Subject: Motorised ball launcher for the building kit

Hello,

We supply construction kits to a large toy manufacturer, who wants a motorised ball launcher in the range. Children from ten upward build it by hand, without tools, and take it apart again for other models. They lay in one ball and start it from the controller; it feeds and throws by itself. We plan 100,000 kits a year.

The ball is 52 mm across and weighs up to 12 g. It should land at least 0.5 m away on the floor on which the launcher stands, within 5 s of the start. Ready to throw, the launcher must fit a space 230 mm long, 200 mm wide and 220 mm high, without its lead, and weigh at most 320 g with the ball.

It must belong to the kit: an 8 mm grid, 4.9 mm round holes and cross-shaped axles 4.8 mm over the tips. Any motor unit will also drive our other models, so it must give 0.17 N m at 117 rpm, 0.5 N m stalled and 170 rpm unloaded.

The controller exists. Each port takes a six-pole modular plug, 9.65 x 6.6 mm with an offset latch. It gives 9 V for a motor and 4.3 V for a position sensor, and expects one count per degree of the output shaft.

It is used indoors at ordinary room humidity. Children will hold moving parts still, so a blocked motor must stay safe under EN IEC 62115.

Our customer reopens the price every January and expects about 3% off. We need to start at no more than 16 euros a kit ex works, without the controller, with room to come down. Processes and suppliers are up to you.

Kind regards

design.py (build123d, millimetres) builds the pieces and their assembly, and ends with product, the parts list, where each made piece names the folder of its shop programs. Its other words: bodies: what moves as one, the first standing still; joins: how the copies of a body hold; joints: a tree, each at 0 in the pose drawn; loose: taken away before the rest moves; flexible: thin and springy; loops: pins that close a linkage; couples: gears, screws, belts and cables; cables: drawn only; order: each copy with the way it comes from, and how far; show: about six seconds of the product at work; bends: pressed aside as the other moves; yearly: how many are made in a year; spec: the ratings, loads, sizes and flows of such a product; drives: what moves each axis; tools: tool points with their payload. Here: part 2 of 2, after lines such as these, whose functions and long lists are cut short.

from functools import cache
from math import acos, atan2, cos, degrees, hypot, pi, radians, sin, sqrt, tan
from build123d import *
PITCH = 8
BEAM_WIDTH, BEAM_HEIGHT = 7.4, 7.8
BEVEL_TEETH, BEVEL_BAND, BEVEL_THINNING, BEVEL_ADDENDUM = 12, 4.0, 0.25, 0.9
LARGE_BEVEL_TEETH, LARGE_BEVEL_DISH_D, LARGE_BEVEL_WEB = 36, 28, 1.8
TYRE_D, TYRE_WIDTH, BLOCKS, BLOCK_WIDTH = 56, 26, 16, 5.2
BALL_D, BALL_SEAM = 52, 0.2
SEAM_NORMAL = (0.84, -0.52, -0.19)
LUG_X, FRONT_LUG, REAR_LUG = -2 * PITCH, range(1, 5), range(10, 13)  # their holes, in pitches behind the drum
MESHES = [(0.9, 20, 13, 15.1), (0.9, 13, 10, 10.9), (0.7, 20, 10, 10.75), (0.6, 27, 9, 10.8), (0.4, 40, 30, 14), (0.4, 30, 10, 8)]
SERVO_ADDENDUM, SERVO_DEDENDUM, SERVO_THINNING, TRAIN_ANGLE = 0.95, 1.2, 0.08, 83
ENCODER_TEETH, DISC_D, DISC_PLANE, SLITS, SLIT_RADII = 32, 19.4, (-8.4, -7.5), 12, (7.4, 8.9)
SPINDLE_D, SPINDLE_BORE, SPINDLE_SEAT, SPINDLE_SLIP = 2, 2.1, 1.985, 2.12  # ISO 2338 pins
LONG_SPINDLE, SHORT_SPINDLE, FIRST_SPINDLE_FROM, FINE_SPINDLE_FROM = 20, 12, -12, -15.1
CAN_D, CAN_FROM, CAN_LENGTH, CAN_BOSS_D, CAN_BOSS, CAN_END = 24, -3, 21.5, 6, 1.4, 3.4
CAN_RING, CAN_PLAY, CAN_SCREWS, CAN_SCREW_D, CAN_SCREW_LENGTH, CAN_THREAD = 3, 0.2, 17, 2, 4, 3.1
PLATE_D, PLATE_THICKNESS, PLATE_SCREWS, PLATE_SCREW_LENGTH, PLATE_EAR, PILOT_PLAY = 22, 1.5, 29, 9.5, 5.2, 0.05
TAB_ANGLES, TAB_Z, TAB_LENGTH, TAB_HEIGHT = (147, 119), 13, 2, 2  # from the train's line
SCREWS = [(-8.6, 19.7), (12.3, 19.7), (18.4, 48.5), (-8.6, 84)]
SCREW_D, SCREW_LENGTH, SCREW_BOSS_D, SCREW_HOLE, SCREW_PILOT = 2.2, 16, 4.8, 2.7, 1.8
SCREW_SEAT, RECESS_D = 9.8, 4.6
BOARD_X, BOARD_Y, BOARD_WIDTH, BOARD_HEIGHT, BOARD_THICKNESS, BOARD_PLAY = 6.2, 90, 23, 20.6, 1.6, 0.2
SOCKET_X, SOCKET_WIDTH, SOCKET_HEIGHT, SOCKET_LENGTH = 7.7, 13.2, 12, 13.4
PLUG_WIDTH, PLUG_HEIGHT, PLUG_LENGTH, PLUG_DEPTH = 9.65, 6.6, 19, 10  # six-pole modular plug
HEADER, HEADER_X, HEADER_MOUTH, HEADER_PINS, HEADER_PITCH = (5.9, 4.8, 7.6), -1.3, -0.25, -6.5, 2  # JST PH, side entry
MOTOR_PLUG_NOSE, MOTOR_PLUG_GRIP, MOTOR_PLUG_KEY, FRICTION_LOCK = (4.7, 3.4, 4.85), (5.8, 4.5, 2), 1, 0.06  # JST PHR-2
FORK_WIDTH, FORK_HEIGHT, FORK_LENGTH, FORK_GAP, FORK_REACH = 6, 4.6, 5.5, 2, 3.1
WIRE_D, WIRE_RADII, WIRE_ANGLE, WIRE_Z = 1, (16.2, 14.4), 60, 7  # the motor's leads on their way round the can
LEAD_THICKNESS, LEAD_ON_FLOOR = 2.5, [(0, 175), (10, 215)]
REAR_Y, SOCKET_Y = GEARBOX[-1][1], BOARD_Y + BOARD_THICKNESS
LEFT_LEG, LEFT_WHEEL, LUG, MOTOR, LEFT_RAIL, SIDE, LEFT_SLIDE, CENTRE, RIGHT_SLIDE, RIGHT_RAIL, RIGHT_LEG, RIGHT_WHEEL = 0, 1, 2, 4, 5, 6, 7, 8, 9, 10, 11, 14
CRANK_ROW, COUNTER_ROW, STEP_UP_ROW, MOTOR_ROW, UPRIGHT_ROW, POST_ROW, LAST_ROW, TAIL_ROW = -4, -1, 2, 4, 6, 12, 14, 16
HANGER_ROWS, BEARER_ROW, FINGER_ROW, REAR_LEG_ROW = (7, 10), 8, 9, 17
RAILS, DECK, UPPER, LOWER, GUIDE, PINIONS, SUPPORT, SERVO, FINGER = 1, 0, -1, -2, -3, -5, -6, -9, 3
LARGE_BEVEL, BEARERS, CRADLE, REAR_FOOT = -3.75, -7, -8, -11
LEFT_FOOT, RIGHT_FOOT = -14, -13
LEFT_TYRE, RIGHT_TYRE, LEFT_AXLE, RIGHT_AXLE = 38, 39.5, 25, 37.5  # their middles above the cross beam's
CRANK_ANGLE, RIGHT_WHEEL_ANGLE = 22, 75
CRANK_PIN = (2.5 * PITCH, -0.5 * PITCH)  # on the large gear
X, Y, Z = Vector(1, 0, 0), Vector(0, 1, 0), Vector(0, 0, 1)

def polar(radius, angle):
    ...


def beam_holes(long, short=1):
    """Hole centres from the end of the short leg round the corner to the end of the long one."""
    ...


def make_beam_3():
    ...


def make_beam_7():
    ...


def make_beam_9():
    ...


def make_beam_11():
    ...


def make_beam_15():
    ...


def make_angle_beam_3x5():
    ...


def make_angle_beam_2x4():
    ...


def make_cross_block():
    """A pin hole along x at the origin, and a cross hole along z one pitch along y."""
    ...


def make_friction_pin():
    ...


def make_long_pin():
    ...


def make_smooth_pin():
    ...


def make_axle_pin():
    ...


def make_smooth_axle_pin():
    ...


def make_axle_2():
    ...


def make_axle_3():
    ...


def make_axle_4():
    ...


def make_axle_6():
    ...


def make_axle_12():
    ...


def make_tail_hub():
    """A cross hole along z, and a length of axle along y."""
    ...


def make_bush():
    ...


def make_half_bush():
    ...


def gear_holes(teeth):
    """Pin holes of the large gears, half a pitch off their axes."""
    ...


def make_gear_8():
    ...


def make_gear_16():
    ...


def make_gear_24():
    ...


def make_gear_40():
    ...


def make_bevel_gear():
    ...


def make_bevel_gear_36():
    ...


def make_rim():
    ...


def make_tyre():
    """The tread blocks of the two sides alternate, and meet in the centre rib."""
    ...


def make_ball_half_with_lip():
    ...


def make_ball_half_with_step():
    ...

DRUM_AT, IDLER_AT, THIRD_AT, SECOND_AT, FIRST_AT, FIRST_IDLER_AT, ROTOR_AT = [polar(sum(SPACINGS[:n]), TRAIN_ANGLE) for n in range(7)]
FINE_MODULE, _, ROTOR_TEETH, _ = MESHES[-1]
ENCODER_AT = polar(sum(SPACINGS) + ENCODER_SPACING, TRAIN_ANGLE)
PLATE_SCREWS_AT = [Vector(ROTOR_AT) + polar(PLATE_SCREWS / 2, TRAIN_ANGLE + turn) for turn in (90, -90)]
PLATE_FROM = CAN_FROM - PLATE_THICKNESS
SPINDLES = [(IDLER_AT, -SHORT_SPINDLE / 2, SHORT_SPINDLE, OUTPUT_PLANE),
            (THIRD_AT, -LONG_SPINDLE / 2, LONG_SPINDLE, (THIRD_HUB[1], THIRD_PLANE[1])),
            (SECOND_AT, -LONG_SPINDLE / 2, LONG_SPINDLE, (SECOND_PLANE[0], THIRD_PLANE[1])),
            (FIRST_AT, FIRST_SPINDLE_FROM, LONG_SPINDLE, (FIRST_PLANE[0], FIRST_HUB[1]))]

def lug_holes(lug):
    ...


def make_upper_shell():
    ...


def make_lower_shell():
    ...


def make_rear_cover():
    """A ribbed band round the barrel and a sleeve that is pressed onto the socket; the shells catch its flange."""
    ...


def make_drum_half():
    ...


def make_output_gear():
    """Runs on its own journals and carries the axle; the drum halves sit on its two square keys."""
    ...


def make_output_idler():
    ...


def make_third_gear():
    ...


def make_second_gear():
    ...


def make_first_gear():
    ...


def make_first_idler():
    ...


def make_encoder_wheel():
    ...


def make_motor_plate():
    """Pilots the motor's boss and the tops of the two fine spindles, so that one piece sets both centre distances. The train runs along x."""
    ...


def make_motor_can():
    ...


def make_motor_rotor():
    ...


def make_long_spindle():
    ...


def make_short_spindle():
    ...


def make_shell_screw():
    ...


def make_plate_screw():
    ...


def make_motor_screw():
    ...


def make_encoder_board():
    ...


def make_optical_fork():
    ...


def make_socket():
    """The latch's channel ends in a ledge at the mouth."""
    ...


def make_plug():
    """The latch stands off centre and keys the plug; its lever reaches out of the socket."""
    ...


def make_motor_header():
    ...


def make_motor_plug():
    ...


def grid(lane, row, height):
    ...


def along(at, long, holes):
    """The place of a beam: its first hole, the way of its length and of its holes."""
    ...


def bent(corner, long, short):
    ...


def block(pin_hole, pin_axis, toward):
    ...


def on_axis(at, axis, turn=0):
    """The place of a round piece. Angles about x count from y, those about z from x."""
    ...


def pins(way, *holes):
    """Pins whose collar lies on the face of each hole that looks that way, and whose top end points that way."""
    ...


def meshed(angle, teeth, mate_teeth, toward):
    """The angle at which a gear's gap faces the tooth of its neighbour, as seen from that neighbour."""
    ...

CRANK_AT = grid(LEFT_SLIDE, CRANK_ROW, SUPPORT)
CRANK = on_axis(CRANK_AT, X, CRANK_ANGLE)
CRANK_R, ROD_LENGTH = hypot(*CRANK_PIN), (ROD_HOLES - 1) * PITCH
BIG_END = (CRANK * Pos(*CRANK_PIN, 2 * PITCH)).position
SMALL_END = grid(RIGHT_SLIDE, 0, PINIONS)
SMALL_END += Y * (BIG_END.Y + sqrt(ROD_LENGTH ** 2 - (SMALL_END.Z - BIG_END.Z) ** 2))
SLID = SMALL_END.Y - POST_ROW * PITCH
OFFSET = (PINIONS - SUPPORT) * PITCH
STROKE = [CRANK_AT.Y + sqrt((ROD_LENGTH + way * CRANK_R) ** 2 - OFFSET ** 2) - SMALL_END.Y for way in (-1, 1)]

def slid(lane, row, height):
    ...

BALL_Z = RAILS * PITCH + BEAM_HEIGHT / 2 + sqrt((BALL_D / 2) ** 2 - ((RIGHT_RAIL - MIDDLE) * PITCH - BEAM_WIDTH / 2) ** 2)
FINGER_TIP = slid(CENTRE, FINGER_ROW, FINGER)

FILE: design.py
BALL_AT = Vector(0, FINGER_TIP.Y - sqrt(((BALL_D + BEAM_WIDTH) / 2) ** 2 - (BALL_Z - FINGER_TIP.Z) ** 2), BALL_Z)

# Each shaft's angle follows from its neighbour's, from the crank back to the motor and on to the wheel
COUNTER_ANGLE = meshed(CRANK_ANGLE, 40, 8, 0)
PINION_ANGLES = [meshed(COUNTER_ANGLE, 24, 8, 0)]
for toward in (90, 0):
    PINION_ANGLES.append(meshed(PINION_ANGLES[-1], 8, 8, toward))
BEVEL_SHAFT_ANGLE = meshed(PINION_ANGLES[-1], BEVEL_TEETH, 24, degrees(atan2(SUPPORT - PINIONS, MOTOR_ROW - STEP_UP_ROW)))
BEVEL_STEP = 360 / BEVEL_TEETH
MOTOR_ANGLE = (BEVEL_STEP / 2 - BEVEL_SHAFT_ANGLE) % BEVEL_STEP - BEVEL_STEP
WHEEL_IDLER_ANGLE = meshed(MOTOR_ANGLE, LARGE_BEVEL_TEETH, BEVEL_TEETH, 180)
STEP_UP_ANGLE = meshed(WHEEL_IDLER_ANGLE, 24, 8, -90)
WHEEL_ANGLE = meshed(STEP_UP_ANGLE, 16, 16, -90) % (360 / 16)
SERVO_ANGLES = [MOTOR_ANGLE]
for _, slow, fast, _ in MESHES:
    SERVO_ANGLES.append(meshed(SERVO_ANGLES[-1], slow, fast, TRAIN_ANGLE))
ENCODER_ANGLE = meshed(SERVO_ANGLES[-1], ROTOR_TEETH, ENCODER_TEETH, TRAIN_ANGLE)
SERVO_AT = grid(MOTOR, MOTOR_ROW, SERVO)


def in_servo(at, height=0, turn=0):
    return Location(SERVO_AT + (*at, height), turn)


def stance():
    """It stands on three legs; the rear one is the shortest, so that the track rises toward the wheels."""
    feet = [grid(LEFT_LEG, MOTOR_ROW, LEFT_FOOT), grid(RIGHT_LEG, UPRIGHT_ROW, RIGHT_FOOT), grid(LEFT_SLIDE, REAR_LEG_ROW, REAR_FOOT)]
    up = (feet[1] - feet[0]).cross(feet[2] - feet[0]).normalized()
    left = feet[0] + X * BEAM_HEIGHT / 2 - Vector(0, up.Y, up.Z).normalized() * BEAM_WIDTH / 2
    return Plane(up * left.dot(up), Y.cross(up), up).location.inverse()


STANCE = stance()


def spot(point):
    return [round(v, 3) for v in (STANCE * Pos(point)).position]


def way(direction):
    return [round(v, 6) for v in (STANCE * Pos(direction)).position - STANCE.position]


# ---------------------------------------------------------------- building steps

COPIES, BODIES, ORDER = {}, {"frame": []}, []
steps = ORDER
TRAVEL = 160


def put(piece, places, side, body="frame", last_move=None):
    """One step: copies of a piece come from that side to their places, perhaps with a last move across. Gives the last copy's name."""
    names = []
    for place in places if isinstance(places, list) else [places]:
        names.append(f"{piece}-{len(placed(piece)) + 1}")
        COPIES[names[-1]] = (piece, place, body)
        BODIES.setdefault(body, []).append(names[-1])
    route = {"path": [way(-last_move), way(side * TRAVEL)]} if last_move else {"from": way(side), "travel": TRAVEL}
    steps.append({"put": names, **(route if steps else {})})
    return names[-1]


def placed(piece):
    return [STANCE * place for name, place, _ in COPIES.values() if name == piece]


def aside(group, within=ORDER):
    """Starts a group that is built on the bench."""
    within.append({"group": group, "steps": []})
    return within[-1]["steps"]


def fit(group, side, within=ORDER):
    within.append({"put": [f"@{group}"], "from": way(side), "travel": TRAVEL})
    return within


# Left side frame
put("Beam 9", along(grid(SIDE, UPRIGHT_ROW, DECK), Y, X), X)
put("Friction pin", pins(-X, *[(SIDE, row, DECK) for row in range(UPRIGHT_ROW, HANGER_ROWS[1] + 1)]), -X)
put("Axle pin", pins(X, (LEFT_RAIL, LAST_ROW - 1, DECK)), -X)
put("Cross block", [block(grid(LEFT_RAIL, UPRIGHT_ROW, DECK), X, -Y), block(grid(LEFT_RAIL, LAST_ROW, DECK), Z, -Y)], -X)
put("Grey beam 7", [along(grid(LEFT_RAIL, row, DECK), -Z, X) for row in HANGER_ROWS], -X)
put("Angle beam 2x4", bent(grid(LEFT_RAIL, HANGER_ROWS[1] - 1, DECK), -Z, -Y), -X)
put("Long pin", pins(X, *[(LEFT_RAIL, row, GUIDE) for row in HANGER_ROWS]), X)
put("Axle pin", pins(X, (LEFT_RAIL, HANGER_ROWS[1] - 1, GUIDE)), X)
put("Friction pin", pins(X, *[(LEFT_RAIL, row, height) for row in HANGER_ROWS for height in (PINIONS, SUPPORT)]), X)
put("Angle beam 3x5", bent(grid(SIDE, UPRIGHT_ROW, GUIDE), Y, Z), X)
put("Beam 11", along(grid(SIDE, 1, PINIONS), Y, X), X)
put("Beam 15", along(grid(SIDE, CRANK_ROW, SUPPORT), Y, X), X)
put("Friction pin", pins(X, (SIDE, MOTOR_ROW, PINIONS), (SIDE, MOTOR_ROW, SUPPORT)), X)
put("Grey beam 3", along(grid(LEFT_SLIDE, MOTOR_ROW, SUPPORT), Z, X), X)
put("Beam 15", along(grid(LEFT_SLIDE, 1, GUIDE), Y, X), X)

# Feed train from the transfer shaft to the crank
FEED = {"bevel shaft": (MOTOR_ROW, SUPPORT, BEVEL_SHAFT_ANGLE), "transfer shaft": (STEP_UP_ROW, PINIONS, PINION_ANGLES[2]),
        "upper idler": (1, PINIONS, PINION_ANGLES[1]), "lower idler": (1, SUPPORT, PINION_ANGLES[0]),
        "feed countershaft": (COUNTER_ROW, SUPPORT, COUNTER_ANGLE), "crank": (CRANK_ROW, SUPPORT, CRANK_ANGLE)}


def on_feed(piece, shaft, lane, side, axis=X):
    row, height, angle = FEED[shaft]
    return put(piece, on_axis(grid(lane, row, height), axis, angle), side, shaft)


on_feed("Axle 6", "transfer shaft", (LEFT_WHEEL + SIDE) / 2, -X)
transfer_out = on_feed("Gear 8", "transfer shaft", LEFT_RAIL, -X)
on_feed("Smooth axle pin", "upper idler", SIDE - 0.5, -X)
upper_idler = on_feed("Gear 8", "upper idler", LEFT_RAIL, -X)
on_feed("Smooth axle pin", "lower idler", SIDE - 0.5, -X)
lower_idler = on_feed("Gear 8", "lower idler", LEFT_RAIL, -X)
on_feed("Axle 3", "feed countershaft", SIDE, X)
counter_gear = on_feed("Gear 24", "feed countershaft", LEFT_RAIL, -X)
counter_pinion = on_feed("Gear 8", "feed countershaft", LEFT_SLIDE, X)
on_feed("Axle 3", "crank", SIDE, X)
on_feed("Bush", "crank", LEFT_RAIL, -X)
crank_gear = on_feed("Gear 40", "crank", LEFT_SLIDE, X)
put("Friction pin", [CRANK * Pos(CRANK_PIN[0] - n * PITCH, CRANK_PIN[1], PITCH / 2) for n in (1, 2)], X, "crank")
put("Grey beam 3", CRANK * Pos(CRANK_PIN[0] - 2 * PITCH, CRANK_PIN[1], PITCH), X, "crank")
put("Smooth pin", CRANK * Pos(*CRANK_PIN, 1.5 * PITCH), X, "crank")

# Ties between the guides, the rear leg, and the three blocks that carry the servo
put("Axle 6", on_axis(grid(CENTRE + 0.5, UPRIGHT_ROW, GUIDE), X), X)
put("Bevel gear", on_axis(grid(CENTRE, UPRIGHT_ROW, GUIDE), X), X)  # serves as a spacer
put("Long pin", pins(X, (LEFT_SLIDE, REAR_LEG_ROW - 2, GUIDE)), X)
put("Angle beam 3x5", bent(grid(CENTRE, REAR_LEG_ROW, GUIDE), -Z, -Y), X)
put("Friction pin", pins(X, (CENTRE, REAR_LEG_ROW - 1, GUIDE)), X)
put("Friction pin", pins(-X, (CENTRE, REAR_LEG_ROW, PINIONS), (CENTRE, REAR_LEG_ROW, BEARERS)), -X)
put("Long pin", pins(-X, (CENTRE, REAR_LEG_ROW, SUPPORT)), -X)
put("Beam 7", along(grid(LEFT_SLIDE, REAR_LEG_ROW, REAR_FOOT), Z, X), -X)
put("Long pin", pins(-X, (LEFT_SLIDE, BEARER_ROW + 1, SUPPORT)), X)
BLOCKS_AT = [(LEFT_RAIL, BEARER_ROW, -X), (LEFT_SLIDE, BEARER_ROW, X), (SIDE, REAR_LEG_ROW - 1, -X)]
for lane, row, side in BLOCKS_AT:
    put("Cross block", block(grid(lane, row + 1, SUPPORT), X, -Y), side)
put("Axle pin", pins(-Z, *[(lane, row, SUPPORT) for lane, row, _ in BLOCKS_AT]), -Z)

# Servo
servo_steps = steps = aside("servo")
lower_shell = put("Lower shell", in_servo(DRUM_AT), Z)
put("Long spindle", [in_servo(at, low) for at, low, length, _ in SPINDLES if length == LONG_SPINDLE], Z)
put("Short spindle", [in_servo(IDLER_AT, -SHORT_SPINDLE / 2), in_servo(FIRST_IDLER_AT, FINE_SPINDLE_FROM)], Z)
steps = aside("encoder", servo_steps)
board = put("Encoder board", along(SERVO_AT + (BOARD_X, SOCKET_Y, 0), X, -Y), Z)
fork = put("Optical fork", along(SERVO_AT + (ENCODER_AT[0], BOARD_Y, sum(DISC_PLANE) / 2), X, -Y), -Y)
HEADER_AT = (HEADER_X, BOARD_Y - HEADER[1] / 2)
header = put("Motor header", in_servo(HEADER_AT, HEADER_MOUTH), -Y)
socket = put("Socket", along(SERVO_AT + (SOCKET_X, SOCKET_Y, 0), -X, Y), Y)
cover = put("Rear cover", in_servo(DRUM_AT), Y)
steps = fit("encoder", Z, servo_steps)
encoder_wheel = put("Encoder wheel", in_servo(ENCODER_AT, 0, ENCODER_ANGLE), Z, "encoder wheel", last_move=Y * FORK_REACH)  # slides over its boss into the fork
put("Short spindle", in_servo(ENCODER_AT, FINE_SPINDLE_FROM), Z)
output_gear = put("Output gear", in_servo(DRUM_AT, 0, MOTOR_ANGLE), Z, "motor shaft")
output_idler = put("Output idler", in_servo(IDLER_AT, 0, SERVO_ANGLES[1]), Z, "output idler")
first_gear = put("First gear", in_servo(FIRST_AT, 0, SERVO_ANGLES[4]), Z, "first gear")
second_gear = put("Second gear", in_servo(SECOND_AT, 0, SERVO_ANGLES[3]), Z, "second gear")
third_gear = put("Third gear", in_servo(THIRD_AT, 0, SERVO_ANGLES[2]), Z, "third gear")
first_idler = put("First idler", in_servo(FIRST_IDLER_AT, 0, SERVO_ANGLES[5]), Z, "first idler")
steps = aside("motor", servo_steps)
put("Motor plate", in_servo(ROTOR_AT, 0, TRAIN_ANGLE), Z)
can = put("Motor can", in_servo(ROTOR_AT, 0, TRAIN_ANGLE), Z)
rotor = put("Motor rotor", in_servo(ROTOR_AT, 0, SERVO_ANGLES[6]), Z, "rotor")
steps[-2]["put"] += steps.pop()["put"]
put("Motor screw", [in_servo(ROTOR_AT, PLATE_FROM, TRAIN_ANGLE) * Pos(0, side * CAN_SCREWS / 2, 0) * Rot(180, 0, 0) for side in (1, -1)], -Z)
steps = fit("motor", Z, servo_steps)
put("Plate screw", [in_servo((at.X, at.Y), CAN_FROM) for at in PLATE_SCREWS_AT], Z)
motor_plug = put("Motor plug", in_servo(HEADER_AT, HEADER_MOUTH), Z)
put("Upper shell", in_servo(DRUM_AT), Z)
put("Shell screw", [in_servo(at, -SCREW_SEAT) * Rot(180, 0, 0) for at in SCREWS], -Z)
drum_halves = [put("Drum half", on_axis(SERVO_AT, side, MOTOR_ANGLE), side, "motor shaft") for side in (Z, -Z)]

# The servo is pinned by its front and its rear lug to two bearers
put("Axle pin", pins(-Z, (LUG, BEARER_ROW - 2, CRADLE)), Z)
put("Long pin", pins(Z, (LUG, BEARER_ROW, SERVO)), Z)
put("Cross block", block(grid(LUG, BEARER_ROW - 3, CRADLE), X, Y), Z)
put("Cross block", block(grid(LUG, BEARER_ROW, CRADLE), Z, -Y), Z)
put("Grey beam 7", along(grid(LEFT_WHEEL, BEARER_ROW, BEARERS), X, Z), Z)
put("Friction pin", pins(Z, *[(LUG, MOTOR_ROW + hole, CRADLE) for hole in (REAR_LUG[0], REAR_LUG[-1])]), Z)
put("Angle beam 3x5", bent(grid(LUG, REAR_LEG_ROW - 1, BEARERS), X, -Y), Z)
steps = fit("servo", -Z)
motor_bevel = put("Grey bevel gear", on_axis(grid(MOTOR, MOTOR_ROW, SUPPORT - 1), Z, MOTOR_ANGLE), -X, "motor shaft")
motor_gear = put("Bevel gear 36", on_axis(grid(MOTOR, MOTOR_ROW, LARGE_BEVEL), Z, MOTOR_ANGLE), -X, "motor shaft")
put("Axle 12", on_axis(grid(MOTOR, MOTOR_ROW, SERVO + 4.5), Z, MOTOR_ANGLE), Z, "motor shaft")
transfer_in = on_feed("Grey bevel gear", "transfer shaft", LUG, -X)

# Left leg, on a frame that bears the bevel shaft and the outer end of the transfer shaft
steps = aside("left leg")
put("Angle beam 3x5", bent(grid(LEFT_WHEEL, MOTOR_ROW, CRADLE), Y, Z), X)
put("Friction pin", pins(-X, (LEFT_WHEEL, MOTOR_ROW, CRADLE), (LEFT_WHEEL, MOTOR_ROW, BEARERS), (LEFT_WHEEL, UPRIGHT_ROW, CRADLE)), -X)
put("Long pin", pins(X, (LEFT_LEG, BEARER_ROW - 3, CRADLE)), -X)
put("Axle pin", pins(-X, (LUG, BEARER_ROW - 1, CRADLE)), X)
put("Beam 9", along(grid(LEFT_LEG, MOTOR_ROW, LEFT_FOOT), Z, X), -X)
put("Angle beam 2x4", bent(grid(LEFT_LEG, UPRIGHT_ROW, CRADLE), Z, -Y), -X)
put("Friction pin", pins(X, (LEFT_LEG, UPRIGHT_ROW, BEARERS)), X)
put("Axle pin", pins(X, (LEFT_LEG, UPRIGHT_ROW, PINIONS)), X)
put("Angle beam 3x5", bent(grid(LEFT_WHEEL, UPRIGHT_ROW, PINIONS), -Y, -Z), X)
on_feed("Axle 4", "bevel shaft", LEFT_WHEEL + 0.5, X)
bevel_shaft_gear = on_feed("Gear 24", "bevel shaft", LUG, X)
feed_bevel = on_feed("Grey bevel gear", "bevel shaft", MOTOR - 1, X)
steps = fit("left leg", -X)

# Pusher: three beams, a post for the rod, the finger, a tie with the tail
steps = aside("pusher")
CARRIED = Pos(0, SLID, 0)
put("Grey beam 7", along(slid(CENTRE, POST_ROW, PINIONS), Z, X), X, "pusher")
put("Long pin", [CARRIED * p for p in pins(X, (LEFT_SLIDE, POST_ROW, LOWER))], -X, "pusher")
put("Friction pin", [CARRIED * p for p in pins(X, (LEFT_SLIDE, POST_ROW, UPPER))], -X, "pusher")
put("Beam 11", along(slid(LEFT_SLIDE, UPRIGHT_ROW - 1, UPPER), Y, X), -X, "pusher")
put("Beam 15", along(slid(LEFT_SLIDE, 1, LOWER), Y, X), -X, "pusher")
put("Long pin", [CARRIED * p for p in pins(X, (LEFT_SLIDE, POST_ROW + 1, LOWER))], X, "pusher")
put("Friction pin", [CARRIED * p for p in pins(X, *[(LEFT_SLIDE, row, UPPER) for row in (FINGER_ROW, FINGER_ROW + 2, POST_ROW + 1, POST_ROW + 3)])], X, "pusher")
finger = put("Angle beam 3x5", bent(slid(CENTRE, FINGER_ROW, UPPER), Z, Y), X, "pusher")
put("Angle beam 3x5", bent(slid(CENTRE, POST_ROW + 1, UPPER), Y, -Z), X, "pusher")
put("Axle pin", [CARRIED * p for p in pins(-X, (CENTRE, UPRIGHT_ROW, UPPER))], X, "pusher")
put("Bevel gear", on_axis(slid(CENTRE, UPRIGHT_ROW, UPPER), X), X, "pusher")  # serves as a spacer
put("Beam 15", along(slid(RIGHT_SLIDE, 1, LOWER), Y, X), X, "pusher")
put("Smooth pin", [CARRIED * p for p in pins(X, (CENTRE, POST_ROW, PINIONS))], X, "pusher")
put("Friction pin", [CARRIED * p for p in pins(-X, (CENTRE, TAIL_ROW + 1, UPPER))], -X, "pusher")
put("Cross block", block(slid(LEFT_SLIDE, TAIL_ROW + 1, UPPER), X, -Y), -X, "pusher")
put("Axle 2", on_axis(slid(LEFT_SLIDE, TAIL_ROW, (UPPER + DECK) / 2), Z), Z, "pusher")
tail_hub = put("Tail hub", on_axis(slid(LEFT_SLIDE, TAIL_ROW, DECK), Z), Z, "pusher")
tail_bush = put("Bush", on_axis(slid(LEFT_SLIDE, TAIL_ROW + 1, DECK), -Y), Y, "pusher")
steps = fit("pusher", Z)
rod = put("Beam 15", along(BIG_END, (SMALL_END - BIG_END).normalized(), X), X, "rod")

# Right side frame and leg
steps = aside("right side")
put("Beam 9", along(grid(RIGHT_SLIDE, UPRIGHT_ROW, DECK), Y, X), X)
put("Long pin", pins(X, (RIGHT_SLIDE, UPRIGHT_ROW, DECK)), X)
put("Friction pin", pins(X, (RIGHT_SLIDE, POST_ROW - 1, DECK), (RIGHT_SLIDE, POST_ROW, DECK)), X)
put("Axle pin", pins(-X, (RIGHT_RAIL, LAST_ROW - 1, DECK)), X)
put("Black cross block", block(grid(RIGHT_RAIL, UPRIGHT_ROW, DECK), X, -Y), X)
put("Cross block", block(grid(RIGHT_RAIL, LAST_ROW, DECK), Z, -Y), X)
put("Angle beam 2x4", bent(grid(RIGHT_RAIL, POST_ROW, DECK), -Z, -Y), X)
put("Axle pin", pins(-X, (RIGHT_RAIL, POST_ROW, GUIDE)), -X)
put("Friction pin", pins(-X, (RIGHT_RAIL, POST_ROW, UPPER)), -X)
put("Beam 11", along(grid(RIGHT_SLIDE, UPRIGHT_ROW - 1, UPPER), Y, X), -X)
put("Beam 15", along(grid(RIGHT_SLIDE, 2, GUIDE), Y, X), -X)
steps = fit("right side", X)
put("Long pin", pins(X, (RIGHT_SLIDE, UPRIGHT_ROW, UPPER)), X)
put("Grey beam 9", along(grid(RIGHT_RAIL, UPRIGHT_ROW, UPPER), -Z, X), X)
put("Friction pin", pins(X, *[(RIGHT_RAIL, UPRIGHT_ROW, height) for height in (LOWER, PINIONS, SUPPORT, RIGHT_FOOT + 6, RIGHT_FOOT + 4)]), X)
put("Grey beam 3", along(grid(RIGHT_LEG, UPRIGHT_ROW, DECK), -Z, X), X)
put("Angle beam 2x4", bent(grid(RIGHT_LEG, UPRIGHT_ROW, SUPPORT), Z, Y), X)
put("Beam 7", along(grid(RIGHT_LEG, UPRIGHT_ROW, RIGHT_FOOT), Z, X), X)
put("Axle pin", pins(Z, *[(lane, UPRIGHT_ROW - 1, DECK) for lane in (LEFT_RAIL, RIGHT_RAIL)]), Z)
put("Friction pin", pins(Z, *[(lane, LAST_ROW, DECK) for lane in (LEFT_RAIL, RIGHT_RAIL)]), Z)

# Deck: cross beam, brackets and rails
steps = aside("deck")
put("Beam 15", along(grid(LEFT_WHEEL, 0, DECK), X, Z), Z)
put("Long pin", pins(-Z, (LEFT_WHEEL + 1, 0, DECK), (LEFT_WHEEL + 2, 0, DECK), (SIDE, 0, DECK)), -Z)
put("Friction pin", pins(-Z, *[(lane, 0, DECK) for lane in (RIGHT_SLIDE, RIGHT_WHEEL - 1, RIGHT_WHEEL + 1)]), -Z)
put("Angle beam 3x5", bent(grid(LEFT_WHEEL, 0, UPPER), Y, X), -Z)
put("Angle beam 2x4", [bent(grid(LEFT_RAIL, 0, UPPER), Y, X), bent(grid(RIGHT_RAIL, 0, UPPER), Y, -X)], -Z)
put("Friction pin", pins(-Z, (LEFT_WHEEL, STEP_UP_ROW + 1, UPPER), (LEFT_RAIL, 0, UPPER)), -Z)
put("Grey beam 3", [along(grid(lane, 0, LOWER), X, Z) for lane in (LEFT_WHEEL, MOTOR)], -Z)
put("Grey beam 3", along(grid(RIGHT_WHEEL - 1, 0, UPPER), X, Z), -Z)  # a second hole for the right wheel's axle
put("Friction pin", pins(Z, (LEFT_RAIL, 0, DECK), (RIGHT_RAIL, 0, DECK)), Z)
put("Axle pin", pins(Z, (LEFT_RAIL, 3, UPPER), (RIGHT_RAIL, 3, UPPER)), Z)
put("Angle beam 2x4", bent(grid(LEFT_RAIL, MOTOR_ROW, DECK), -Y, -X), Z)  # the left rail's packer also bears the top of the motor's axle
put("Beam 3", along(grid(RIGHT_RAIL, 1, DECK), Y, Z), Z)
put("Axle pin", pins(Z, (LEFT_RAIL, 1, DECK)), Z)
put("Friction pin", pins(Z, (LEFT_RAIL, 2, DECK), (RIGHT_RAIL, 1, DECK), (RIGHT_RAIL, 2, DECK)), Z)
rails = [put("Beam 15", along(grid(lane, 0, RAILS), Y, Z), Z) for lane in (LEFT_RAIL, RIGHT_RAIL)]

# One bridge bears the motor's axle, the wheel idler and the step-up shaft, and its end is pinned through a spacer to that packer
put("Long pin", pins(-Z, (LEFT_RAIL, MOTOR_ROW, DECK)), -Z)
put("Grey beam 3", along(grid(LEFT_RAIL, MOTOR_ROW, UPPER), -X, Z), -Z)
put("Angle beam 3x5", bent(grid(LEFT_WHEEL, MOTOR_ROW, LOWER), X, -Y), -Z)

# Wheel train, 9:1 up
put("Axle 6", on_axis(grid(LEFT_WHEEL, MOTOR_ROW, LARGE_BEVEL + 2.5), Z, WHEEL_IDLER_ANGLE), Z, "wheel idler")
put("Half bush", on_axis(grid(LEFT_WHEEL, MOTOR_ROW, GUIDE + 0.25), Z, WHEEL_IDLER_ANGLE), -Z, "wheel idler")
wheel_idler_in = put("Grey bevel gear", on_axis(grid(LEFT_WHEEL, MOTOR_ROW, LARGE_BEVEL), Z, WHEEL_IDLER_ANGLE), -Z, "wheel idler")
wheel_idler_out = put("Gear 24", on_axis(grid(LEFT_WHEEL, MOTOR_ROW, DECK), Z, WHEEL_IDLER_ANGLE), Z, "wheel idler")
put("Axle 6", on_axis(grid(LEFT_WHEEL, STEP_UP_ROW, DECK - 0.5), Z, STEP_UP_ANGLE), Z, "step-up shaft")
put("Bush", on_axis(grid(LEFT_WHEEL, STEP_UP_ROW, GUIDE), Z, STEP_UP_ANGLE), -Z, "step-up shaft")
step_up_in = put("Gear 8", on_axis(grid(LEFT_WHEEL, STEP_UP_ROW, DECK), Z, STEP_UP_ANGLE), Z, "step-up shaft")
step_up_out = put("Gear 16", on_axis(grid(LEFT_WHEEL, STEP_UP_ROW, RAILS), Z, STEP_UP_ANGLE), Z, "step-up shaft")
steps = fit("deck", Z)
put("Bush", on_axis(grid(MOTOR, MOTOR_ROW, RAILS), Z, MOTOR_ANGLE), Z, "motor shaft")

# Wheels
put("Axle 12", on_axis(grid(LEFT_WHEEL, 0, DECK) + Z * LEFT_AXLE, Z, WHEEL_ANGLE), Z, "left wheel")
wheel_gear = put("Gear 16", on_axis(grid(LEFT_WHEEL, 0, RAILS), Z, WHEEL_ANGLE), Z, "left wheel")
put("Grey half bush", on_axis(grid(LEFT_WHEEL, 0, GUIDE + 0.25), Z, WHEEL_ANGLE), -Z, "left wheel")
put("Axle 12", on_axis(grid(RIGHT_WHEEL, 0, DECK) + Z * RIGHT_AXLE, Z, RIGHT_WHEEL_ANGLE), Z, "right wheel")
for height in (RAILS, RAILS + 1):
    put("Bush", on_axis(grid(RIGHT_WHEEL, 0, height), -Z, RIGHT_WHEEL_ANGLE), Z, "right wheel")
tyres = []
for wheel, lane, height, angle in (("left wheel", LEFT_WHEEL, LEFT_TYRE, WHEEL_ANGLE), ("right wheel", RIGHT_WHEEL, RIGHT_TYRE, RIGHT_WHEEL_ANGLE)):
    steps = aside(wheel)
    middle = on_axis(grid(lane, 0, DECK) + Z * height, Z, angle)
    tyres.append([put("Rim", middle, Z, wheel), put("Tyre", middle, Z, wheel)])
    steps = fit(wheel, Z)

# Lead and ball
plug = put("Plug", along(SERVO_AT + (SOCKET_X, SOCKET_Y + SOCKET_LENGTH - PLUG_DEPTH, 0), -X, Y), Y)
steps = aside("ball")
SEAM = Vector(SEAM_NORMAL).normalized()
ball = [put("Ball half with lip", Plane(BALL_AT, z_dir=SEAM).location, SEAM, "ball"), put("Ball half with step", Plane(BALL_AT, z_dir=-SEAM).location, -SEAM, "ball")]
steps = fit("ball", Z)

# ---------------------------------------------------------------- what grips what

BEAMS = {"Beam 3": (3,), "Grey beam 3": (3,), "Beam 7": (7,), "Grey beam 7": (7,), "Beam 9": (9,), "Grey beam 9": (9,), "Beam 11": (11,), "Beam 15": (15,),
         "Angle beam 3x5": (5, 3), "Angle beam 2x4": (4, 2)}
ROUND_HOLES = {**{name: beam_holes(*size) for name, size in BEAMS.items()}, "Angle beam 2x4": beam_holes(4, 2)[:-1], "Gear 40": gear_holes(40),
               "Cross block": [(0, 0)], "Black cross block": [(0, 0)], "Lower shell": lug_holes(FRONT_LUG), "Upper shell": [(*at, PITCH) for at in lug_holes(REAR_LUG)]}
CROSS_HOLES = {**{name: [(0, 0)] for name in ("Bush", "Half bush", "Grey half bush", "Tail hub", "Gear 8", "Gear 16", "Gear 24", "Gear 40",
                                              "Bevel gear", "Grey bevel gear", "Bevel gear 36", "Output gear", "Rim")},
               "Angle beam 2x4": beam_holes(4, 2)[-1:], "Cross block": [(0, PITCH)], "Black cross block": [(0, PITCH)]}
PIN_SPANS = {"Friction pin": (-1, 1), "Smooth pin": (-1, 1), "Long pin": (-1, 2), "Axle pin": (0, 1)}  # in pitches along the piece
AXLE_SPANS = {"Axle pin": (-1, 0), "Smooth axle pin": (-1, 0), **{f"Axle {n}": (-n / 2, n / 2) for n in (2, 3, 4, 6, 12)}}


def gripped(spans, holes):
    """Each pin or axle with each piece of its body that has a hole on its line."""
    centres = [(name, body, (place * Pos(at)).position) for name, (piece, place, body) in COPIES.items() for at in holes.get(piece, [])]
    for name, (piece, place, body) in COPIES.items():
        if piece in spans:
            line = Plane(place)
            for holder, holder_body, centre in centres:
                height = (centre - line.origin).dot(line.z_dir)
                if holder_body == body and spans[piece][0] < height / PITCH < spans[piece][1] and (centre - line.origin - line.z_dir * height).length < 0.1:
                    yield name, holder, height / PITCH


# A pin's ends snap behind their lips; the middle of a long pin has no lip, and holds by its ribs
JOINS = [[name, holder, "press" if name.startswith("Long") and 0 < height < 1 else "snap"] for name, holder, height in gripped(PIN_SPANS, ROUND_HOLES)]
JOINS += [[name, holder, "press"] for name, holder, _ in gripped(AXLE_SPANS, CROSS_HOLES)]
JOINS += [[name, lower_shell, "press"] for name, (piece, _, _) in COPIES.items() if piece.endswith("spindle")]  # a light fit; the upper shell or the motor shuts them in
JOINS += [[half, output_gear, "weld"] for half in drum_halves]  # ultrasonic, once the case is shut
JOINS += [[*pair, "snap"] for pair in tyres]  # stretched over the flanges onto the seats
JOINS += [[tail_hub, tail_bush, "press"], [fork, board, "solder"], [socket, board, "solder"], [header, board, "solder"], [cover, socket, "press"],
          [motor_plug, header, "press"], [plug, socket, "snap"], [*ball, "weld"]]

if __name__ == "__main__":
    def copies(piece, shape):
        return [place * shape for place in placed(piece)]

    beam_3, beam_7, beam_9, cross_block = make_beam_3(), make_beam_7(), make_beam_9(), make_cross_block()
    half_bush, bevel_gear = make_half_bush(), make_bevel_gear()
    assembly = Compound(children=[
        *copies("Beam 3", beam_3),  # Beam 3
        *copies("Grey beam 3", beam_3),  # Grey beam 3
        *copies("Beam 7", beam_7),  # Beam 7
        *copies("Grey beam 7", beam_7),  # Grey beam 7
        *copies("Beam 9", beam_9),  # Beam 9
        *copies("Grey beam 9", beam_9),  # Grey beam 9
        *copies("Beam 11", make_beam_11()),  # Beam 11
        *copies("Beam 15", make_beam_15()),  # Beam 15
        *copies("Angle beam 3x5", make_angle_beam_3x5()),  # Angle beam 3x5
        *copies("Angle beam 2x4", make_angle_beam_2x4()),  # Angle beam 2x4
        *copies("Cross block", cross_block),  # Cross block
        *copies("Black cross block", cross_block),  # Black cross block
        *copies("Friction pin", make_friction_pin()),  # Friction pin
        *copies("Long pin", make_long_pin()),  # Long pin
        *copies("Smooth pin", make_smooth_pin()),  # Smooth pin
        *copies("Axle pin", make_axle_pin()),  # Axle pin
        *copies("Smooth axle pin", make_smooth_axle_pin()),  # Smooth axle pin
        *copies("Axle 2", make_axle_2()),  # Axle 2
        *copies("Axle 3", make_axle_3()),  # Axle 3
        *copies("Axle 4", make_axle_4()),  # Axle 4
        *copies("Axle 6", make_axle_6()),  # Axle 6
        *copies("Axle 12", make_axle_12()),  # Axle 12
        *copies("Bush", make_bush()),  # Bush
        *copies("Half bush", half_bush),  # Half bush
        *copies("Grey half bush", half_bush),  # Grey half bush
        *copies("Tail hub", make_tail_hub()),  # Tail hub
        *copies("Gear 8", make_gear_8()),  # Gear 8
        *copies("Gear 16", make_gear_16()),  # Gear 16
        *copies("Gear 24", make_gear_24()),  # Gear 24
        *copies("Gear 40", make_gear_40()),  # Gear 40
        *copies("Bevel gear", bevel_gear),  # Bevel gear
        *copies("Grey bevel gear", bevel_gear),  # Grey bevel gear
        *copies("Bevel gear 36", make_bevel_gear_36()),  # Bevel gear 36
        *copies("Rim", make_rim()),  # Rim
        *copies("Tyre", make_tyre()),  # Tyre
        *copies("Ball half with lip", make_ball_half_with_lip()),  # Ball half with lip
        *copies("Ball half with step", make_ball_half_with_step()),  # Ball half with step
        *copies("Lower shell", make_lower_shell()),  # Lower shell
        *copies("Upper shell", make_upper_shell()),  # Upper shell
        *copies("Rear cover", make_rear_cover()),  # Rear cover
        *copies("Drum half", make_drum_half()),  # Drum half
        *copies("Output gear", make_output_gear()),  # Output gear
        *copies("Output idler", make_output_idler()),  # Output idler
        *copies("Third gear", make_third_gear()),  # Third gear
        *copies("Second gear", make_second_gear()),  # Second gear
        *copies("First gear", make_first_gear()),  # First gear
        *copies("First idler", make_first_idler()),  # First idler
        *copies("Encoder wheel", make_encoder_wheel()),  # Encoder wheel
        *copies("Motor plate", make_motor_plate()),  # Motor plate
        *copies("Motor can", make_motor_can()),  # Motor can
        *copies("Motor rotor", make_motor_rotor()),  # Motor rotor
        *copies("Long spindle", make_long_spindle()),  # Long spindle
        *copies("Short spindle", make_short_spindle()),  # Short spindle
        *copies("Shell screw", make_shell_screw()),  # Shell screw
        *copies("Plate screw", make_plate_screw()),  # Plate screw
        *copies("Motor screw", make_motor_screw()),  # Motor screw
        *copies("Encoder board", make_encoder_board()),  # Encoder board
        *copies("Optical fork", make_optical_fork()),  # Optical fork
        *copies("Motor header", make_motor_header()),  # Motor header
        *copies("Motor plug", make_motor_plug()),  # Motor plug
        *copies("Socket", make_socket()),  # Socket
        *copies("Plug", make_plug()),  # Plug
    ])

WHITE, PALE, GREY, DARK = "#f2f0ec plastic", "#dcdad8 plastic", "#b4b6b4 plastic", "#5f605c plastic"
BLACK, BLUE, TAN, ORANGE, RED = "#121212 plastic", "#1560c8 plastic", "#d9c48f plastic", "#f2600c plastic", "#ee1414 plastic"
ABS, POM, PA = "ABS", "acetal (POM)", "PA6"
MOULDED = {
    "Beam 3": (ABS, WHITE), "Grey beam 3": (ABS, DARK), "Beam 7": (ABS, WHITE), "Grey beam 7": (ABS, DARK), "Beam 9": (ABS, WHITE), "Grey beam 9": (ABS, DARK),
    "Beam 11": (ABS, WHITE), "Beam 15": (ABS, WHITE), "Angle beam 3x5": (ABS, DARK), "Angle beam 2x4": (ABS, DARK), "Cross block": (ABS, DARK), "Black cross block": (ABS, BLACK),
    "Friction pin": (POM, BLACK), "Long pin": (POM, BLUE), "Smooth pin": (POM, GREY), "Axle pin": (POM, BLUE), "Smooth axle pin": (POM, TAN),
    "Axle 2": (POM, BLUE), "Axle 3": (POM, GREY), "Axle 4": (POM, BLACK), "Axle 6": (POM, BLACK), "Axle 12": (POM, BLACK),
    "Bush": (PA, GREY), "Half bush": (PA, GREY), "Grey half bush": (PA, DARK), "Tail hub": (ABS, DARK), "Gear 8": (PA, GREY), "Gear 16": (POM, GREY), "Gear 24": (PA, GREY), "Gear 40": (PA, GREY),
    "Bevel gear": (PA, BLACK), "Grey bevel gear": (PA, GREY), "Bevel gear 36": (PA, BLACK),
    "Rim": (ABS, GREY), "Tyre": ("TPE", "black rubber"), "Ball half with lip": ("PP", RED), "Ball half with step": ("PP", RED),
    "Lower shell": (ABS, PALE), "Upper shell": (ABS, PALE), "Rear cover": (ABS, DARK), "Drum half": (POM, ORANGE), "Motor plate": ("PA6-GF30", BLACK),
    "Output gear": (POM, ORANGE), "Output idler": (PA, WHITE), "Third gear": (POM, WHITE), "Second gear": (PA, WHITE), "First gear": (POM, WHITE), "First idler": (PA, WHITE),
    "Encoder wheel": (POM, BLACK),
}
SPRINGY = ("Smooth pin", "Smooth axle pin", "Long pin")  # only their slotted ends give, to pass a hole in which they don't snap fast
DC_MOTOR = "brushed DC motor 9 V 8600 rpm, 2 A stalled, 24 x 22, with 10-tooth pinion and two leads"


def folder(piece):
    """One mould serves all colours of a shape."""
    return piece.lower().removeprefix("grey ").removeprefix("black ").replace(" ", "_")


def hinge(body, at, axis, on="frame", **more):
    return {"name": body, "type": "hinge", "on": on, "moves": body, "at": spot(at), "axis": way(axis), **more}


def geared(follows, drive, ratio, follower, driver):
    return {"follows": follows, "drive": drive, "ratio": ratio, "between": [follower, driver]}


def cable(diameter, finish, points):
    return {"d": diameter, "finish": finish, "through": [["frame", list(at), list(heading)] for at, heading in points]}


def fed(turn):
    """How far the finger has moved the ball once the crank has turned so far."""
    ahead, above = polar(CRANK_R, CRANK_ANGLE + degrees(atan2(CRANK_PIN[1], CRANK_PIN[0])) + turn)
    return round(max(SMALL_END.Y - CRANK_AT.Y - ahead - sqrt(ROD_LENGTH ** 2 - (OFFSET - above) ** 2), 0) + 0.4, 1)


def motor_wire(pole, colour):
    """From the plug up, in a slack bow round the can, and up to the tab."""
    plug_end = (HEADER_X + (pole - 0.5) * HEADER_PITCH, HEADER_AT[1], HEADER_MOUTH + MOTOR_PLUG_GRIP[2])
    tab = Vector(*ROTOR_AT, TAB_Z - TAB_HEIGHT / 2) + polar((CAN_D + TAB_LENGTH) / 2 + 0.2, TRAIN_ANGLE + TAB_ANGLES[pole])
    bow = [(Vector(*ROTOR_AT, WIRE_Z) + polar(WIRE_RADII[pole], TRAIN_ANGLE + angle), Vector(polar(1, TRAIN_ANGLE + angle + 90))) for angle in (WIRE_ANGLE, TAB_ANGLES[pole] - 25)]
    return cable(WIRE_D, colour, [(spot(SERVO_AT + at), way(heading)) for at, heading in ((plug_end, Z), *bow, (tab, Z))])


LEAD_FROM = COPIES[plug][1].position + Y * PLUG_LENGTH
FEED_RATIO = (BEVEL_TEETH / 24) * (24 / 8) * (40 / 8)
WHEEL_RATIO = (LARGE_BEVEL_TEETH / BEVEL_TEETH) * (24 / 8)
NIP_TURN, FLIGHT = 130, 140
LAUNCH_TURN = round(degrees(2 * (FLIGHT - fed(NIP_TURN)) / (TYRE_D / 2)) / WHEEL_RATIO)  # of the servo: the ball rolls off the idle tyre at half the tread's speed
SERVO_TRAIN = [("motor shaft", DRUM_AT, output_gear), ("output idler", IDLER_AT, output_idler), ("third gear", THIRD_AT, third_gear), ("second gear", SECOND_AT, second_gear),
               ("first gear", FIRST_AT, first_gear), ("first idler", FIRST_IDLER_AT, first_idler), ("rotor", ROTOR_AT, rotor)]

product = {
    "name": "LEGO ball launcher mechanism",
    "yearly": 100000,
    "pieces": {
        **{name: {"folder": folder(name), "material": material, "finish": finish, **({"flexible": True} if name in SPRINGY else {})} for name, (material, finish) in MOULDED.items()},
        "Encoder board": {"folder": "encoder_board", "material": "FR4", "finish": "green plastic"},
        "Motor can": {"bought": DC_MOTOR, "material": "steel DC01", "finish": "zinc steel", "grams": 26,
                      "threads": [{"male": False, "d": CAN_SCREW_D, "pitch": 0.4, "from": [0, y, CAN_FROM], "to": [0, y, CAN_FROM + CAN_THREAD]} for y in (CAN_SCREWS / 2, -CAN_SCREWS / 2)]},
        "Motor rotor": {"bought": DC_MOTOR, "material": "steel C45", "finish": "brass", "grams": 14},
        "Long spindle": {"bought": f"ISO2338 {SPINDLE_D}x{LONG_SPINDLE}"},
        "Short spindle": {"bought": f"ISO2338 {SPINDLE_D}x{SHORT_SPINDLE}"},
        "Shell screw": {"bought": f"TAPPING {SCREW_D}x{SCREW_LENGTH}"},
        "Plate screw": {"bought": f"TAPPING {SCREW_D}x{PLATE_SCREW_LENGTH}"},
        "Motor screw": {"bought": f"ISO7045 M{CAN_SCREW_D}x{CAN_SCREW_LENGTH}"},
        "Motor header": {"bought": "JST PH header S2B-PH-K, two poles, side entry, 2 A", "material": "PA6", "finish": WHITE, "grams": 0.2},
        "Motor plug": {"bought": "JST PH plug PHR-2, keyed, 2 A, crimped to the motor's leads", "material": "PA6", "finish": WHITE, "grams": 0.1},
        "Optical fork": {"bought": "two-channel slotted photo-interrupter, encoder sensor 3 to 5.5 V", "material": "PC", "finish": BLACK, "grams": 0.3},
        "Socket": {"bought": "modular socket 6P6C, offset latch, upright, 2 A", "material": "PBT-GF30", "finish": BLACK, "grams": 2},
        "Plug": {"bought": "modular plug 6P6C, offset latch, on a flat six-core lead", "material": "PC", "finish": "clear", "grams": 1.2},
    },
    "bodies": BODIES,
    "joins": JOINS,
    "joints": [
        *[hinge(body, SERVO_AT + at, Z) for body, at, _ in SERVO_TRAIN],
        hinge("encoder wheel", SERVO_AT + ENCODER_AT, Z),
        hinge("wheel idler", grid(LEFT_WHEEL, MOTOR_ROW, UPPER), Z),
        hinge("step-up shaft", grid(LEFT_WHEEL, STEP_UP_ROW, UPPER), Z),
        hinge("left wheel", grid(LEFT_WHEEL, 0, DECK), Z),
        hinge("right wheel", grid(RIGHT_WHEEL, 0, DECK), Z, lifts_off=True),
        *[hinge(shaft, grid(LEFT_WHEEL if shaft == "bevel shaft" else SIDE, row, height), X) for shaft, (row, height, _) in FEED.items()],
        hinge("rod", BIG_END, X, on="crank"),
        {"name": "pusher", "type": "slide", "on": "frame", "moves": "pusher", "at": spot(slid(CENTRE, POST_ROW, LOWER)), "axis": way(Y), "range": [round(v, 2) for v in STROKE]},
        {"name": "ball", "type": "slide", "on": "frame", "moves": "ball", "at": spot(BALL_AT), "axis": way(-Y), "range": [0, FLIGHT], "loose": True},
    ],
    "loops": [{"between": ["rod", "pusher"], "at": spot(SMALL_END), "axis": way(X)}],
    "couples": [
        *[geared(fast[0], slow[0], -mesh[1] / mesh[2], fast[2], slow[2]) for slow, fast, mesh in zip(SERVO_TRAIN, SERVO_TRAIN[1:], MESHES)],
        geared("encoder wheel", "rotor", -ROTOR_TEETH / ENCODER_TEETH, encoder_wheel, rotor),
        geared("wheel idler", "motor shaft", -LARGE_BEVEL_TEETH / BEVEL_TEETH, wheel_idler_in, motor_gear),
        geared("step-up shaft", "wheel idler", -24 / 8, step_up_in, wheel_idler_out),
        geared("left wheel", "step-up shaft", -1, wheel_gear, step_up_out),
        geared("bevel shaft", "motor shaft", -1, feed_bevel, motor_bevel),
        geared("transfer shaft", "bevel shaft", -24 / BEVEL_TEETH, transfer_in, bevel_shaft_gear),
        geared("upper idler", "transfer shaft", -1, upper_idler, transfer_out),
        geared("lower idler", "upper idler", -1, lower_idler, upper_idler),
        geared("feed countershaft", "lower idler", -8 / 24, counter_gear, lower_idler),
        geared("crank", "feed countershaft", -8 / 40, crank_gear, counter_pinion),
    ],
    # The servo's torque at 117 rpm and stalled, and its speed unloaded (170 rpm); it brakes only by its shorted winding
    "drives": [{"joint": "motor shaft", "by": [can, rotor], "rated": 0.17, "peak": 0.5, "speed": 1020, "brake": False}],
    "tools": [{"on": finger, "at": spot(FINGER_TIP), "payload_kg": 0.012}],
    # Supply: the kit's controller (six AA cells, 9 V) stands apart and is left out. There is no stop button: ending its program opens its H-bridge.
    # Motor rail: 9 V pulsed by that bridge, 0.7 A at 117 rpm and 2 A stalled; cores 1 and 2 of the lead, the board's resettable fuse (holds 0.75 A, trips at 1.5), its header, and the motor's plug and two leads.
    # Encoder rail: 4.3 V, 15 mA, cores 4 and 3; the fork's two signals pass a Schmitt trigger and return on cores 5 and 6 to the controller's counter.
    "cables": [
        motor_wire(0, "red plastic"), motor_wire(1, "black plastic"),
        cable(LEAD_THICKNESS, "black rubber", [(spot(LEAD_FROM), way(Y)), *[((*at, LEAD_THICKNESS / 2), Y) for at in LEAD_ON_FLOOR]]),  # flat, and runs on to the controller
    ],
    "bends": [[tyre, half] for _, tyre in tyres for half in ball],  # the wheels' axles give way too
    "order": ORDER,
    "show": [*[{"move": {"motor shaft": FEED_RATIO * turn, "ball": fed(turn)}, "seconds": 0.35, "steady": True} for turn in range(10, NIP_TURN + 1, 10)],
             {"move": {"motor shaft": FEED_RATIO * NIP_TURN + LAUNCH_TURN, "ball": FLIGHT}, "seconds": 1.4, "steady": True}],
    "spec": {"grams": 246, "volts": 9, "loads": [{"joint": "motor shaft", "newton_metres": 0.17}]},  # the mass is an estimate: servo 80, wheels 50, beams, pins and gears 104, ball 12
}
